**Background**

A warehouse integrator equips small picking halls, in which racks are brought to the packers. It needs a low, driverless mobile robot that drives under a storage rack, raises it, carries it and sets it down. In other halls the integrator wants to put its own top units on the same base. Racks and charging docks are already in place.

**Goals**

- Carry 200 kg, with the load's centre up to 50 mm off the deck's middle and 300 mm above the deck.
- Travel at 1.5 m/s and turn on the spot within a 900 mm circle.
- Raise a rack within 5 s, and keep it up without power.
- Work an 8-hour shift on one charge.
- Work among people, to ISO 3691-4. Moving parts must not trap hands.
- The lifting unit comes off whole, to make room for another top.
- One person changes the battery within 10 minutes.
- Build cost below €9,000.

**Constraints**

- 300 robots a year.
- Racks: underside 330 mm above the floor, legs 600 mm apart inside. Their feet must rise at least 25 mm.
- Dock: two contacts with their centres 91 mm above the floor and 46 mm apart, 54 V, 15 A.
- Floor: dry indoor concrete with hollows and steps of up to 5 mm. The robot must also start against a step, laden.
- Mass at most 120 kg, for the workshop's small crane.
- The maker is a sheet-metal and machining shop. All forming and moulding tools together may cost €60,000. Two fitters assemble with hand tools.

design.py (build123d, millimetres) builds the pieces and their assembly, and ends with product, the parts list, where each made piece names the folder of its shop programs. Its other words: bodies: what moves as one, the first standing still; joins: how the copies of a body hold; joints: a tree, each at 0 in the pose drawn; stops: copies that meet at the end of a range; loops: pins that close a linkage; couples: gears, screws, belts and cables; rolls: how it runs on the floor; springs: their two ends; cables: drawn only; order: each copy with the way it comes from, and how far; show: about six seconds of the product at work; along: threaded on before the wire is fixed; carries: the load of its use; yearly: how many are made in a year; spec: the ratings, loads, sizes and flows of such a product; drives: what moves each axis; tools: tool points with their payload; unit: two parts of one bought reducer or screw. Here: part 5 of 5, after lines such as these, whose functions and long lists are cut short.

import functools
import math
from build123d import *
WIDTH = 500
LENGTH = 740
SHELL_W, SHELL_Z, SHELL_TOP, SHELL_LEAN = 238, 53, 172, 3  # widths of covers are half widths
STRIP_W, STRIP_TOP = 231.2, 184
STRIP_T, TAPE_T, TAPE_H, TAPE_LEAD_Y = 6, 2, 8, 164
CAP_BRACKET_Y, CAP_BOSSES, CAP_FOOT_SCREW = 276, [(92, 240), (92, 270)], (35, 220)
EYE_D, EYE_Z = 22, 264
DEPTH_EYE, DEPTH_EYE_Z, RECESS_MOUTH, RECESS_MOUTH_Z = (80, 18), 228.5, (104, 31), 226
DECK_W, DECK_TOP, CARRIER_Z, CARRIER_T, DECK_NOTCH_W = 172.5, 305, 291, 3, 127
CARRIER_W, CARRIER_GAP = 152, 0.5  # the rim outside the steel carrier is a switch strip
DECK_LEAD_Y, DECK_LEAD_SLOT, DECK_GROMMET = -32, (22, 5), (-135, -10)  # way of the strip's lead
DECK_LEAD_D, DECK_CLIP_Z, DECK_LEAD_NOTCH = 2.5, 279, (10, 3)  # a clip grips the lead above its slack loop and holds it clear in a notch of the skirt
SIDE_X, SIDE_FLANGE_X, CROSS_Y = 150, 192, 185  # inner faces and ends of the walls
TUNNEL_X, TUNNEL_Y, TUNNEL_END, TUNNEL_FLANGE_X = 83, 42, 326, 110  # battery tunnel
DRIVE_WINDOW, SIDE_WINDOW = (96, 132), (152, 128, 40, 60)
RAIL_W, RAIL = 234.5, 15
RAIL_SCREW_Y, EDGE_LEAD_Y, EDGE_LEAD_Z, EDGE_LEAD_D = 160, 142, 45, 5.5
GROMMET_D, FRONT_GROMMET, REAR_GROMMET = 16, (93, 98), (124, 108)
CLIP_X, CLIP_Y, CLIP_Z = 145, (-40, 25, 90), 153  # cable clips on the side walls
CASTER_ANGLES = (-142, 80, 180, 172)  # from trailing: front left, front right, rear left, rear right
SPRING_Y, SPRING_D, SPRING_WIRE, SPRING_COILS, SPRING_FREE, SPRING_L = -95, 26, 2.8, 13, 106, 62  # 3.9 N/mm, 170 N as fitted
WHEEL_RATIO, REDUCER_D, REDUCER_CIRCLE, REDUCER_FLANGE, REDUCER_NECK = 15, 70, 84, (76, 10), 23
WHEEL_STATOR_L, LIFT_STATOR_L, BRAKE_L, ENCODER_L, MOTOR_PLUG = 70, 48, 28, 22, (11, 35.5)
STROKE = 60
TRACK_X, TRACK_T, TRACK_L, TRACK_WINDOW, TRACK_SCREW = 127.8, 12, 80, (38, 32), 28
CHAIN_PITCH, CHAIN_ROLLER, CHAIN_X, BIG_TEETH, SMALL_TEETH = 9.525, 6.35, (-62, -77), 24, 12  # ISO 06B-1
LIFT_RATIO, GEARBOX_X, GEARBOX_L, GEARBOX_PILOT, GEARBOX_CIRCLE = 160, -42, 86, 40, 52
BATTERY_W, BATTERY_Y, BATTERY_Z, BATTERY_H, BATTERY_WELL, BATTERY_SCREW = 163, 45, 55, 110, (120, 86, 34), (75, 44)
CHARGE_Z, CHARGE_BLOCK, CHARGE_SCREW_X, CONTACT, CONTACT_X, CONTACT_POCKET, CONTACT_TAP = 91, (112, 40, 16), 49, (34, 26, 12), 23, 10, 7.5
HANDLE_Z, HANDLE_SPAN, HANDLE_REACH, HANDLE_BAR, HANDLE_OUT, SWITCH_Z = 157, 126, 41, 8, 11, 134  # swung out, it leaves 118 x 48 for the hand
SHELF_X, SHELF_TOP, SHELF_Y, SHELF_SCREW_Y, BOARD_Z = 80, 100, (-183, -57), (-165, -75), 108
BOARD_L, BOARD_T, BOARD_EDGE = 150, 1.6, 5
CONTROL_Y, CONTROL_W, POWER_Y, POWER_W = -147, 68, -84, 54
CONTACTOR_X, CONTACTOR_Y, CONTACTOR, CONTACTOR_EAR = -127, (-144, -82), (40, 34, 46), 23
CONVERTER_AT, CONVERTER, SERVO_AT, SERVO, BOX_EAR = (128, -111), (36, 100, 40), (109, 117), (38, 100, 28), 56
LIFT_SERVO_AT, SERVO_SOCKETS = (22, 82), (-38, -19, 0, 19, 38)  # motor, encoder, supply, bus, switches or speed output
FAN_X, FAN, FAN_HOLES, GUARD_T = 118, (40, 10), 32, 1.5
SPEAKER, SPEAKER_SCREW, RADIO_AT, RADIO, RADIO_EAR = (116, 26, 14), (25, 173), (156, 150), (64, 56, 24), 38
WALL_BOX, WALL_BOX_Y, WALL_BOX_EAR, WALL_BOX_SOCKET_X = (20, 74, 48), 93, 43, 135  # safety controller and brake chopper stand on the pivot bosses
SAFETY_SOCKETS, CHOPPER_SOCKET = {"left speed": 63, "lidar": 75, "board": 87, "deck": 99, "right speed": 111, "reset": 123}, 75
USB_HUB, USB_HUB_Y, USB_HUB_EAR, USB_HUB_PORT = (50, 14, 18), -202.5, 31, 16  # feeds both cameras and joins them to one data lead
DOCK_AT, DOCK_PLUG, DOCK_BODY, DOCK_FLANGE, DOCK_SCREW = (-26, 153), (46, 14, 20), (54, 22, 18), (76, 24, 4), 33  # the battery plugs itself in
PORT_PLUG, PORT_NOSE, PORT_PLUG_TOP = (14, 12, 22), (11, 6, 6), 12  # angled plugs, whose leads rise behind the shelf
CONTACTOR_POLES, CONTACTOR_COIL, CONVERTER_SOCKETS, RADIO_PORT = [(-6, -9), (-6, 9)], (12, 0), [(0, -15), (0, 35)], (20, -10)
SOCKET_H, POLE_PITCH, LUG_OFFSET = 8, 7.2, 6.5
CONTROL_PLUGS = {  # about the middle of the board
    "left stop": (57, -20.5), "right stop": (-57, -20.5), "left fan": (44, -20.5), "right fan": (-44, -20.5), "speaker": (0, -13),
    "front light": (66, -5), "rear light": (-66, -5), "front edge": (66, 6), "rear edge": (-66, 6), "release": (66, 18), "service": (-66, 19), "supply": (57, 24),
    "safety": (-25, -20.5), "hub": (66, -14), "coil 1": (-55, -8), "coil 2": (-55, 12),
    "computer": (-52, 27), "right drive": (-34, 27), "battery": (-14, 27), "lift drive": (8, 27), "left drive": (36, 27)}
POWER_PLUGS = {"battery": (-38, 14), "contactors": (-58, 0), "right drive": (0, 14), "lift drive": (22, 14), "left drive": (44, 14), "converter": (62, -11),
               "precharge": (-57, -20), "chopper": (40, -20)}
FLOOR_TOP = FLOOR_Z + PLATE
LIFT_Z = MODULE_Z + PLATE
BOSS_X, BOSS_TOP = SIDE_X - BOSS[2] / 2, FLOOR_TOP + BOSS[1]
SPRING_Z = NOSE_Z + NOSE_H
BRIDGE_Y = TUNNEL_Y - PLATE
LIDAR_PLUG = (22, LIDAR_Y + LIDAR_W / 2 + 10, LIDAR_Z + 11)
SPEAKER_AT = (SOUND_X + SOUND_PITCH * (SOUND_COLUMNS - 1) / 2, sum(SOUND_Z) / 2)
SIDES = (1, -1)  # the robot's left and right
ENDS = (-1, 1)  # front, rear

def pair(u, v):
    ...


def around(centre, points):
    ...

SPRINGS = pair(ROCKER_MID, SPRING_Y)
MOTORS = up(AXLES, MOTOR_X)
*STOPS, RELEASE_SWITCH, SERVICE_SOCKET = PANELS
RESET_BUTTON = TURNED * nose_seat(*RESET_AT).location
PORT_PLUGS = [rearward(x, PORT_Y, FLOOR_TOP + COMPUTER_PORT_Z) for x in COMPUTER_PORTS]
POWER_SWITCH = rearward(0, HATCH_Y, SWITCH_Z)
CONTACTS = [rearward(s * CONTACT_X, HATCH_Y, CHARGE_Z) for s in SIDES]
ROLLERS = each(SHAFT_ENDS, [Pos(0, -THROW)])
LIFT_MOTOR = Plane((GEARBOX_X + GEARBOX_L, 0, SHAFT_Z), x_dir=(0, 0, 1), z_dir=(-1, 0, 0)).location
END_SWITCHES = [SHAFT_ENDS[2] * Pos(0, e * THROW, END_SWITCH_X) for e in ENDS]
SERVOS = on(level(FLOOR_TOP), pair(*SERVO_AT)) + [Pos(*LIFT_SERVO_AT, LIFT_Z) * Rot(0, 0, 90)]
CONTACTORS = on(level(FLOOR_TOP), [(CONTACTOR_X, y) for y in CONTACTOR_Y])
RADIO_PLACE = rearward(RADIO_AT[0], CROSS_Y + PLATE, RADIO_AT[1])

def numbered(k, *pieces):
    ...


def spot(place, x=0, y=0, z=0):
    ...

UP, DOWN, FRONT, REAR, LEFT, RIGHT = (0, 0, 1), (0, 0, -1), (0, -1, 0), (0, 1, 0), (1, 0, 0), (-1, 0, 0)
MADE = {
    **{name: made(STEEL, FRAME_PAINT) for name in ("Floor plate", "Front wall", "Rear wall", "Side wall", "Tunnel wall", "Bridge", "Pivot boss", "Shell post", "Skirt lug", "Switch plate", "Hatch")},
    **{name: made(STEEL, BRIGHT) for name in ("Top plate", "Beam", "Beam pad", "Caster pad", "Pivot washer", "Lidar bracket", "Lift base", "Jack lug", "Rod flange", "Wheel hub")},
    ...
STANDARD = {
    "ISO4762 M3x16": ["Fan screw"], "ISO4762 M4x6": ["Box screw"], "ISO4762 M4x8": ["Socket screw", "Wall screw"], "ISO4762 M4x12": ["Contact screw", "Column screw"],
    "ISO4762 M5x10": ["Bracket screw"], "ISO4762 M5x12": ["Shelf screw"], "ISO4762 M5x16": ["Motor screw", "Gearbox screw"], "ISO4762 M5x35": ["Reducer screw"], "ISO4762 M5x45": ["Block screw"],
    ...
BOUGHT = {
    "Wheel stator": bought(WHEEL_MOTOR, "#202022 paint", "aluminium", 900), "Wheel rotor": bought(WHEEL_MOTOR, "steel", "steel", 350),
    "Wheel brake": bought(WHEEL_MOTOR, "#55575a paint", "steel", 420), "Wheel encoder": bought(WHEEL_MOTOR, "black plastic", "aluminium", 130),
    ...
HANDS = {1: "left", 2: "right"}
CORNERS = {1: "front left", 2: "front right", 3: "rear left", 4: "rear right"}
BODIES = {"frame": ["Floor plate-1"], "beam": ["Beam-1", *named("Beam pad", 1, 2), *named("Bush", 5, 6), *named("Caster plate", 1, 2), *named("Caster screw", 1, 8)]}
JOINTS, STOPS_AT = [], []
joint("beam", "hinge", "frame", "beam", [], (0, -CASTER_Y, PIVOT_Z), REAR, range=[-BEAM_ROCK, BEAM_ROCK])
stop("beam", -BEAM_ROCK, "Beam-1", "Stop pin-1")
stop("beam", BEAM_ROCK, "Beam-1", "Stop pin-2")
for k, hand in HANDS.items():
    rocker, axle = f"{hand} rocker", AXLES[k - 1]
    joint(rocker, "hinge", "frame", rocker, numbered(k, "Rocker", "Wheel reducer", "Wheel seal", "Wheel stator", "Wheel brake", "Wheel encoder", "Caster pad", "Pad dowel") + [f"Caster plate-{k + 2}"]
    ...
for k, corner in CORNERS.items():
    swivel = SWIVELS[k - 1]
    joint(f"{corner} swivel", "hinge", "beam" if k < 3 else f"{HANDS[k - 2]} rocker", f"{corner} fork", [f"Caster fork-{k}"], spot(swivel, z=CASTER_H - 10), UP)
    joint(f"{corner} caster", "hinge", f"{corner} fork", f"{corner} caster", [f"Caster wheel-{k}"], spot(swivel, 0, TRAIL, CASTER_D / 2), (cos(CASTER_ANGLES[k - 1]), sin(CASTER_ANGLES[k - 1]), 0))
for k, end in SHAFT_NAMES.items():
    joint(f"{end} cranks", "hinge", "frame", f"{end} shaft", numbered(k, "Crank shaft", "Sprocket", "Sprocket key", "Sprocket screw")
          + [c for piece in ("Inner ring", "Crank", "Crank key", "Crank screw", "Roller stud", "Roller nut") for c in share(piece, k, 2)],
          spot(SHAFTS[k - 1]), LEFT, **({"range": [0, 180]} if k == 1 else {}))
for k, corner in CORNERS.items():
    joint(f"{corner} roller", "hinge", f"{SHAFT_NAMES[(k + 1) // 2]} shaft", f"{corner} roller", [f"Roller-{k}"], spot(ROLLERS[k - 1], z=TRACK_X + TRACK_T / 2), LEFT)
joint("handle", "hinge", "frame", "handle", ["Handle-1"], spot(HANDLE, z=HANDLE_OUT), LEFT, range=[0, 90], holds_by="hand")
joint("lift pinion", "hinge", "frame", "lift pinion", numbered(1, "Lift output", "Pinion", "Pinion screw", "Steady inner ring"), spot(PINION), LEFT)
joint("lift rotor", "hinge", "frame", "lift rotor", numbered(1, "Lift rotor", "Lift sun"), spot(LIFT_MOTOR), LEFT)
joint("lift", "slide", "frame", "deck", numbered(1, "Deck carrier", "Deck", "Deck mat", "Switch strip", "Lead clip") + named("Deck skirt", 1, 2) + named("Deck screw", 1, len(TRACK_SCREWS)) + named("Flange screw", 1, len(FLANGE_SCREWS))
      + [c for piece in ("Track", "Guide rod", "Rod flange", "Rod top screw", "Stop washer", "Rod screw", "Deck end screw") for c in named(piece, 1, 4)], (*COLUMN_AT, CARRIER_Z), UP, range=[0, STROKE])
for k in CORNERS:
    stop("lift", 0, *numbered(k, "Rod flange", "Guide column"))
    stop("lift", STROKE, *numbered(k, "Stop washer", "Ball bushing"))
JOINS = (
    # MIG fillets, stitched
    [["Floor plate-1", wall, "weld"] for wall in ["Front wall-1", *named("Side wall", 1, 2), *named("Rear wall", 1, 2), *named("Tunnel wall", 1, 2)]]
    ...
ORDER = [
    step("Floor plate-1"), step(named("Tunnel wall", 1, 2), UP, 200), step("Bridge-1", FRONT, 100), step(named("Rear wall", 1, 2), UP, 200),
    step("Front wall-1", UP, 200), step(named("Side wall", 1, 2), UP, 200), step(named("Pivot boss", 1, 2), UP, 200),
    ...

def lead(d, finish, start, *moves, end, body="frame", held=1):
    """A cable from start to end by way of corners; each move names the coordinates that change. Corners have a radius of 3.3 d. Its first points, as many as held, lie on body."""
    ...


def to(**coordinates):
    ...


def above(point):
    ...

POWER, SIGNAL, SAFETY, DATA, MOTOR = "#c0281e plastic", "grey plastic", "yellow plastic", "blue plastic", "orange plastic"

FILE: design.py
BOARD_TOP = BOARD_Z + BOARD_T
CONTROL = {name: (x, CONTROL_Y + y, BOARD_TOP) for name, (x, y) in CONTROL_PLUGS.items()}
FEED = {name: (x, POWER_Y + y, BOARD_TOP) for name, (x, y) in POWER_PLUGS.items()}
LOOP = [(FEED["contactors"][0], FEED["contactors"][1] + e * POLE_PITCH / 2, BOARD_TOP) for e in ENDS]
SOCKETS = [[spot(servo, 0, y, SERVO[2] + SOCKET_H) for y in SERVO_SOCKETS] for servo in SERVOS]
POLES = [[spot(contactor, *at, CONTACTOR[2] + SOCKET_H) for at in (*CONTACTOR_POLES, CONTACTOR_COIL)] for contactor in CONTACTORS]
MID_POLE = tuple(Vector(POLES[1][0]) + (4, 0, 0))
CONVERTER_OUT, CONVERTER_IN = [(*at, FLOOR_TOP + CONVERTER[2] + SOCKET_H) for at in around(CONVERTER_AT, CONVERTER_SOCKETS)]
PORTS = [spot(plug, 0, PORT_PLUG_TOP, PORT_PLUG[2] - 5) for plug in PORT_PLUGS]
RISER_Y, WELL_Y, TAPE_X = PORTS[0][1], TUNNEL_END - BATTERY_WELL[2] + 3, STRIP_W - STRIP_T - 0.3 - TAPE_T
WALL_SOCKET_Z = BOSS_TOP + WALL_BOX[2] + SOCKET_H
GUARD = {name: (-WALL_BOX_SOCKET_X, y, WALL_SOCKET_Z) for name, y in SAFETY_SOCKETS.items()}
CHOPPER = (WALL_BOX_SOCKET_X, CHOPPER_SOCKET, WALL_SOCKET_Z)
HUB_IN = [(x, USB_HUB_Y - USB_HUB[1] / 2 - 3, LIFT_Z + USB_HUB[2] / 2) for x in (-USB_HUB_PORT, USB_HUB_PORT)]
HUB_SUPPLY, HUB_OUT = [(*at, LIFT_Z + USB_HUB[2] + SOCKET_H) for at in pair(USB_HUB_PORT, USB_HUB_Y)]
RADIO_SOCKET = spot(RADIO_PLACE, *RADIO_PORT, RADIO[2] + 3)


def motor_plugs(motor, stator_length):
    return spot(motor, -MOTOR_PLUG[0], MOTOR_PLUG[1], -stator_length - 2), spot(motor, *MOTOR_PLUG, -stator_length - BRAKE_L - 2)


def side_leads(k):
    """Motor, encoder, supply and bus of a wheel drive; stop button and fan of that side."""
    s, hand, (motor, encoder, supply, bus, _) = SIDES[k - 1], HANDS[k], SOCKETS[k - 1]
    phases, feedback = motor_plugs(MOTORS[k - 1], WHEEL_STATOR_L)
    return [lead(6, MOTOR, phases, to(x=motor[0]), to(y=motor[1]), end=motor, body=f"{hand} rocker"),
            lead(4, SIGNAL, feedback, to(x=s * 52), to(x=s * 80, z=132), to(x=encoder[0]), to(y=encoder[1]), end=encoder, body=f"{hand} rocker"),
            lead(6, POWER, FEED[f"{hand} drive"], to(z=143), to(y=-28), to(x=supply[0]), to(y=supply[1]), end=supply),
            lead(4, DATA, CONTROL[f"{hand} drive"], to(z=166), to(x=bus[0]), to(y=bus[1]), end=bus),
            lead(4, SAFETY, spot(STOPS[k - 1], z=-24), to(x=s * 125), above(CONTROL[f"{hand} stop"]), end=CONTROL[f"{hand} stop"]),
            lead(1.8, SIGNAL, (s * (FAN_X - FAN[0] / 2), FAN[1] / 2 - CROSS_Y, 137), to(x=CONTROL[f"{hand} fan"][0]), above(CONTROL[f"{hand} fan"]), end=CONTROL[f"{hand} fan"])]


LIFT_PHASES, LIFT_FEEDBACK = motor_plugs(LIFT_MOTOR, LIFT_STATOR_L)
LIFT_SOCKETS = SOCKETS[2]
# 48 V, 25 A: battery (BMS, 40 A fuse) -> drawer socket -> power board -> contactors 2 and 1 in series -> fuses of 15, 15, 10 and 15 A
#   -> the two wheel drives (10 A, 30 A peak), the lift drive (5 A) and the brake chopper (12 A). Contactor 2 closes first and charges the drives' 2 mF through 47 ohm (1.1 A, 0.4 s).
#   The battery takes back what the motors give when they slow the robot; with it full or cut off, the chopper does (690 W; a laden stop is 340 J).
# 48 V, 2 A, unswitched: power board, 5 A fuse -> converter. 24 V, 3.7 A at most: converter -> control board, 5 A fuse -> computer (and by its port the radio),
#   the USB hub (6 W by a lead of its own; it makes the 5 V for both cameras, 0.6 and 0.2 A of 0.9 a port), safety controller and lidar, LED tapes, fans, and by the bus cables the drives' logic. 5 V and 3.3 V are made on the control board.
# 24 V, 1.1 A, cut by a stop: force-guided relay K1 -> contactor 1 and every drive's first STO input; K1 and K2 in series -> contactor 2, the second STO inputs and all three brakes.
# Each drive feeds its motor and the motor's brake by one cable and reads the encoder by another. The wheel drives pass their encoders on to the safety controller.
#   The lift drive also reads the two end switches, which sense the end of the rear left roller's stud across 1 mm and are set by their threads.
# Emergency stop: the safety controller reads two loops through both stop buttons and both safety edges. An open loop drops K1 and K2: the drives lose torque and supply, and
#   the spring brakes close, whatever the software does. It takes a reset, and only if the opening contacts of both relays and both contactors show that none has welded.
# Reset: the blue button beside the hatch has a lead of its own to the safety controller, and joins its 24 V to its reset input; it counts when the button is let go.
# Deck: the switch strip under its rim has two inputs of its own, and drops K1 and K2 like a stop button. The deck sinks at 24 mm/s at most and stands after 70 ms and 1.7 mm,
#   of which the strip gives 1: about 80 N on a finger. While the reset is held, the lift may then rise and nothing else. The strip's lead is clipped to the skirt, and has a plug in its slack loop.
# Protective stop: the lidar has its own inputs on the safety controller, which chooses its field by the wheels' speed, down to one that passes between a rack's legs at 0.3 m/s.
#   The drives ramp down and the robot goes on by itself once the field is clear; K1 and K2 drop only if the ramp is not kept.
# Backward only the safety edge guards, so the speed monitor drops K1 and K2 above 0.08 m/s. A touch then takes 2 mm to switch, 5 of delay (60 ms) and 2 of braking: 9 of the edge's 15.5.
# Brake release: the key switch opens a stop loop and feeds both wheel brakes past the drives, from the robot's 24 V or from the service socket (2 A fuse), so that it can be pushed.
# Charging, 54 V 15 A: contacts -> battery, whose BMS keeps them dead until the dock answers. The power switch only wakes the BMS.
# A shift takes 60 W on average for the controls and 36 W for driving (a third of the time, half of it laden) and lifting: 770 Wh of the battery's 960 in 8 hours.
CABLES = [
    *[lead(d, finish, plug, to(z=DOCK_AT[1]), end=(plug[0], BRIDGE_Y - DOCK_BODY[2], DOCK_AT[1])) for d, finish, plug in ((8, POWER, FEED["battery"]), (4, DATA, CONTROL["battery"]))],
    lead(5, POWER, LOOP[1], to(z=140), above(POLES[1][1]), end=POLES[1][1]),
    lead(5, POWER, POLES[1][0], to(z=115), above(POLES[0][1]), end=POLES[0][1]),
    lead(5, POWER, POLES[0][0], to(z=134), above(LOOP[0]), end=LOOP[0]),
    lead(3, SIGNAL, POLES[0][2], to(z=126), to(x=-75, y=-161), above(CONTROL["coil 1"]), end=CONTROL["coil 1"]),
    lead(3, SIGNAL, POLES[1][2], to(z=126), above(CONTROL["coil 2"]), end=CONTROL["coil 2"]),
    lead(4, POWER, FEED["converter"], to(z=134), above(CONVERTER_IN), end=CONVERTER_IN),
    lead(4, POWER, CONVERTER_OUT, to(z=140), above(CONTROL["supply"]), end=CONTROL["supply"]),
    lead(2, POWER, FEED["precharge"], to(z=119), above(MID_POLE), end=MID_POLE),
    lead(4, POWER, FEED["chopper"], to(z=172), to(x=CHOPPER[0]), above(CHOPPER), end=CHOPPER),
    *side_leads(1), *side_leads(2),
    lead(3, SAFETY, SOCKETS[0][4], to(z=172), to(y=12), to(x=GUARD["left speed"][0], z=159), above(GUARD["left speed"]), end=GUARD["left speed"]),
    lead(3, SAFETY, SOCKETS[1][4], to(z=162), above(GUARD["right speed"]), end=GUARD["right speed"]),
    lead(5, SAFETY, CONTROL["safety"], to(z=172), to(x=GUARD["board"][0]), above(GUARD["board"]), end=GUARD["board"]),
    *[lead(3, SAFETY, spot(place, z=-20), to(x=s * 185), to(x=s * CLIP_X, z=145), to(y=CONTROL[name][1]), above(CONTROL[name]), end=CONTROL[name])
      for s, place, name in zip(SIDES, (RELEASE_SWITCH, SERVICE_SOCKET), ("release", "service"))],
    lead(3, SAFETY, (RAIL_W, -EDGE_LEAD_Y, EDGE_LEAD_Z), to(x=205), to(z=130), above(CONTROL["front edge"]), end=CONTROL["front edge"]),
    lead(3, SAFETY, (-RAIL_W, EDGE_LEAD_Y, EDGE_LEAD_Z), to(x=-205), to(z=CLIP_Z - 1.5), to(x=-CLIP_X), to(y=CONTROL["rear edge"][1]), above(CONTROL["rear edge"]), end=CONTROL["rear edge"]),
    lead(3, SIGNAL, (TAPE_X, -TAPE_LEAD_Y, SHELL_TOP + TAPE_H / 2), to(x=194), to(z=153), above(CONTROL["front light"]), end=CONTROL["front light"]),
    lead(3, SIGNAL, (-TAPE_X, TAPE_LEAD_Y, SHELL_TOP + TAPE_H / 2), to(x=-194), to(z=CLIP_Z + 1.5), to(x=-CLIP_X), to(y=-SIDE_WINDOW[0]), above(CONTROL["rear light"]), end=CONTROL["rear light"]),
    lead(2, SIGNAL, (0, SPEAKER[2] - CROSS_Y, SPEAKER_AT[1]), above(CONTROL["speaker"]), end=CONTROL["speaker"]),
    lead(5, SAFETY, (-LIDAR_PLUG[0], *LIDAR_PLUG[1:]), to(x=-40), to(x=-FRONT_GROMMET[0], z=FRONT_GROMMET[1]), to(y=-168.5), to(z=166), to(x=GUARD["lidar"][0], y=-135), above(GUARD["lidar"]), end=GUARD["lidar"]),
    lead(5, DATA, LIDAR_PLUG, to(x=40), to(x=FRONT_GROMMET[0], z=FRONT_GROMMET[1]), to(y=RISER_Y), above(PORTS[3]), end=PORTS[3]),
    lead(4, DATA, CONTROL["computer"], to(z=134), above(PORTS[0]), end=PORTS[0]),
    lead(5, DATA, PORTS[2], to(z=CLIP_Z), to(x=CLIP_X), to(y=148), to(x=REAR_GROMMET[0], y=170, z=REAR_GROMMET[1]), to(y=242), to(x=RADIO_SOCKET[0], z=RADIO_SOCKET[2]), end=RADIO_SOCKET),
    *[lead(4, DATA, (0, -CAP_BRACKET_Y, z), to(y=-256), to(x=socket[0], z=socket[2]), end=socket) for z, socket in zip((EYE_Z, DEPTH_EYE_Z), HUB_IN)],
    lead(4, DATA, HUB_OUT, to(z=238), to(x=PORTS[1][0], y=-172), to(z=176), above(PORTS[1]), end=PORTS[1]),
    lead(3, POWER, CONTROL["hub"], to(z=180), to(x=HUB_SUPPLY[0], y=-172), to(z=238), above(HUB_SUPPLY), end=HUB_SUPPLY),
    lead(3, SAFETY, spot(RESET_BUTTON, z=-20), to(**dict(zip("xyz", spot(RESET_BUTTON, z=-45)))), to(x=-REAR_GROMMET[0], y=215, z=REAR_GROMMET[1]), to(y=168), to(z=162), above(GUARD["reset"]), end=GUARD["reset"]),
    lead(DECK_LEAD_D, SAFETY, (-CARRIER_W - CARRIER_GAP, DECK_LEAD_Y, CARRIER_Z + CARRIER_T / 2), to(x=DECK_GROMMET[0]), to(z=266), to(y=36), to(z=222), above(DECK_GROMMET), to(z=179), above(GUARD["deck"]),
         end=GUARD["deck"], body="deck", held=4),
    lead(6, POWER, FEED["lift drive"], to(z=208), to(y=42), to(z=262), above(LIFT_SOCKETS[2]), end=LIFT_SOCKETS[2]),
    lead(4, DATA, CONTROL["lift drive"], to(z=150), to(y=FEED["lift drive"][1]), to(z=208), to(y=42), to(z=262), above(LIFT_SOCKETS[3]), end=LIFT_SOCKETS[3]),
    lead(5, MOTOR, LIFT_PHASES, to(x=76), to(y=52, z=266), above(LIFT_SOCKETS[0]), end=LIFT_SOCKETS[0]),
    lead(4, SIGNAL, LIFT_FEEDBACK, to(x=LIFT_SOCKETS[1][0]), above(LIFT_SOCKETS[1]), end=LIFT_SOCKETS[1]),
    lead(3, SIGNAL, spot(END_SWITCHES[0], z=-32), to(x=LIFT_SOCKETS[4][0]), to(y=114), to(z=255), to(y=LIFT_SERVO_AT[1] + 4), end=Vector(LIFT_SOCKETS[4]) + (0, 4, 0)),
    lead(3, SIGNAL, spot(END_SWITCHES[1], z=-32), to(x=LIFT_SOCKETS[4][0]), to(y=LIFT_SERVO_AT[1] - 4), end=Vector(LIFT_SOCKETS[4]) + (0, -4, 0)),
    *[lead(4, POWER, spot(contact, 0, LUG_OFFSET, -12), end=(x, WELL_Y, CHARGE_Z + LUG_OFFSET)) for contact, (x, _) in zip(CONTACTS, pair(CONTACT_X, 0))],
    lead(3, SIGNAL, spot(POWER_SWITCH, z=-20), end=(0, WELL_Y, SWITCH_Z)),
]

PAYLOAD_KG, LIFT_TORQUE = 200, 84
product = {
    "name": "Lifting mobile robot, 200 kg",
    "yearly": 300,
    "pieces": {**{name: {"folder": name.lower().replace(" ", "_"), **words} for name, words in MADE.items()},
               **{name: {"bought": size} for size, names in STANDARD.items() for name in names}, **BOUGHT},
    "bodies": BODIES,
    "joins": JOINS,
    "joints": JOINTS,
    "stops": STOPS_AT,
    "springs": [{"copy": f"Rocker spring-{k}", "from": [f"{hand} rocker", (*SPRINGS[k - 1], SPRING_Z)], "to": ["frame", (*SPRINGS[k - 1], SPRING_Z + SPRING_L)]} for k, hand in HANDS.items()],
    "loops": [{"type": "slot", "between": ["deck", f"{corner} roller"], "at": spot(ROLLERS[k - 1], z=TRACK_X + TRACK_T / 2), "axis": LEFT, "along": REAR} for k, corner in CORNERS.items()],
    "couples": [
        *[{"follows": f"{hand} rotor", "drive": f"{hand} wheel", "ratio": WHEEL_RATIO, "between": numbered(k, "Wheel sun", "Wheel flange"), "unit": True} for k, hand in HANDS.items()],
        {"follows": "lift pinion", "drive": "front cranks", "ratio": BIG_TEETH / SMALL_TEETH, "between": ["Pinion-1", "Sprocket-1"], "belt": "Chain-1"},
        {"follows": "rear cranks", "drive": "lift pinion", "ratio": SMALL_TEETH / BIG_TEETH, "between": ["Sprocket-2", "Pinion-1"], "belt": "Chain-2"},
        {"follows": "lift rotor", "drive": "lift pinion", "ratio": LIFT_RATIO, "between": ["Lift sun-1", "Lift output-1"], "unit": True}],
    "drives": [
        # Each wheel has its own servo, whose current limit keeps the peak to what the reducer bears
        *[{"joint": f"{hand} wheel", "by": numbered(k, "Wheel stator", "Wheel rotor"), "rated": 17, "peak": 45, "speed": 1080, "brake": True} for k, hand in HANDS.items()],
        # One servo turns both crank shafts by their chains; its current limit keeps the torque to what the gearbox bears
        {"joint": "front cranks", "by": ["Lift stator-1", "Lift rotor-1"], "rated": LIFT_TORQUE, "peak": 130, "speed": 45, "brake": True}],
    "tools": [{"on": "Deck-1", "at": [0, 0, DECK_TOP], "payload_kg": PAYLOAD_KG}],
    "rolls": {"along": FRONT, "wheels": [[f"{hand} wheel", f"Tyre-{k}"] for k, hand in HANDS.items()] + [[f"{corner} caster", f"Caster wheel-{k}"] for k, corner in CORNERS.items()]},
    "carries": [{"on": ["Deck-1"], "newtons": PAYLOAD_KG * 9.81}],
    "cables": CABLES,
    "order": ORDER,
    "show": [
        {"move": {"roll": 250, **{f"{corner} swivel": -CASTER_ANGLES[k - 1] for k, corner in CORNERS.items()}}, "seconds": 1.5},
        {"light": True, "seconds": 0.3},
        {"move": {"front cranks": 180}, "seconds": 2},
        {"move": {"roll": 600}, "seconds": 1.5},
        {"move": {"front cranks": 0}, "seconds": 2}],
    "spec": {"size": [WIDTH, LENGTH, DECK_TOP], "volts": 48, "run_hours": 8,
             "work": [{"drive": "front cranks", "by": "motor", "out": "lift", "travel": STROKE, "newtons": PAYLOAD_KG * 9.81, "rated": 1000 * LIFT_TORQUE}],
             "grams": 103000},
}
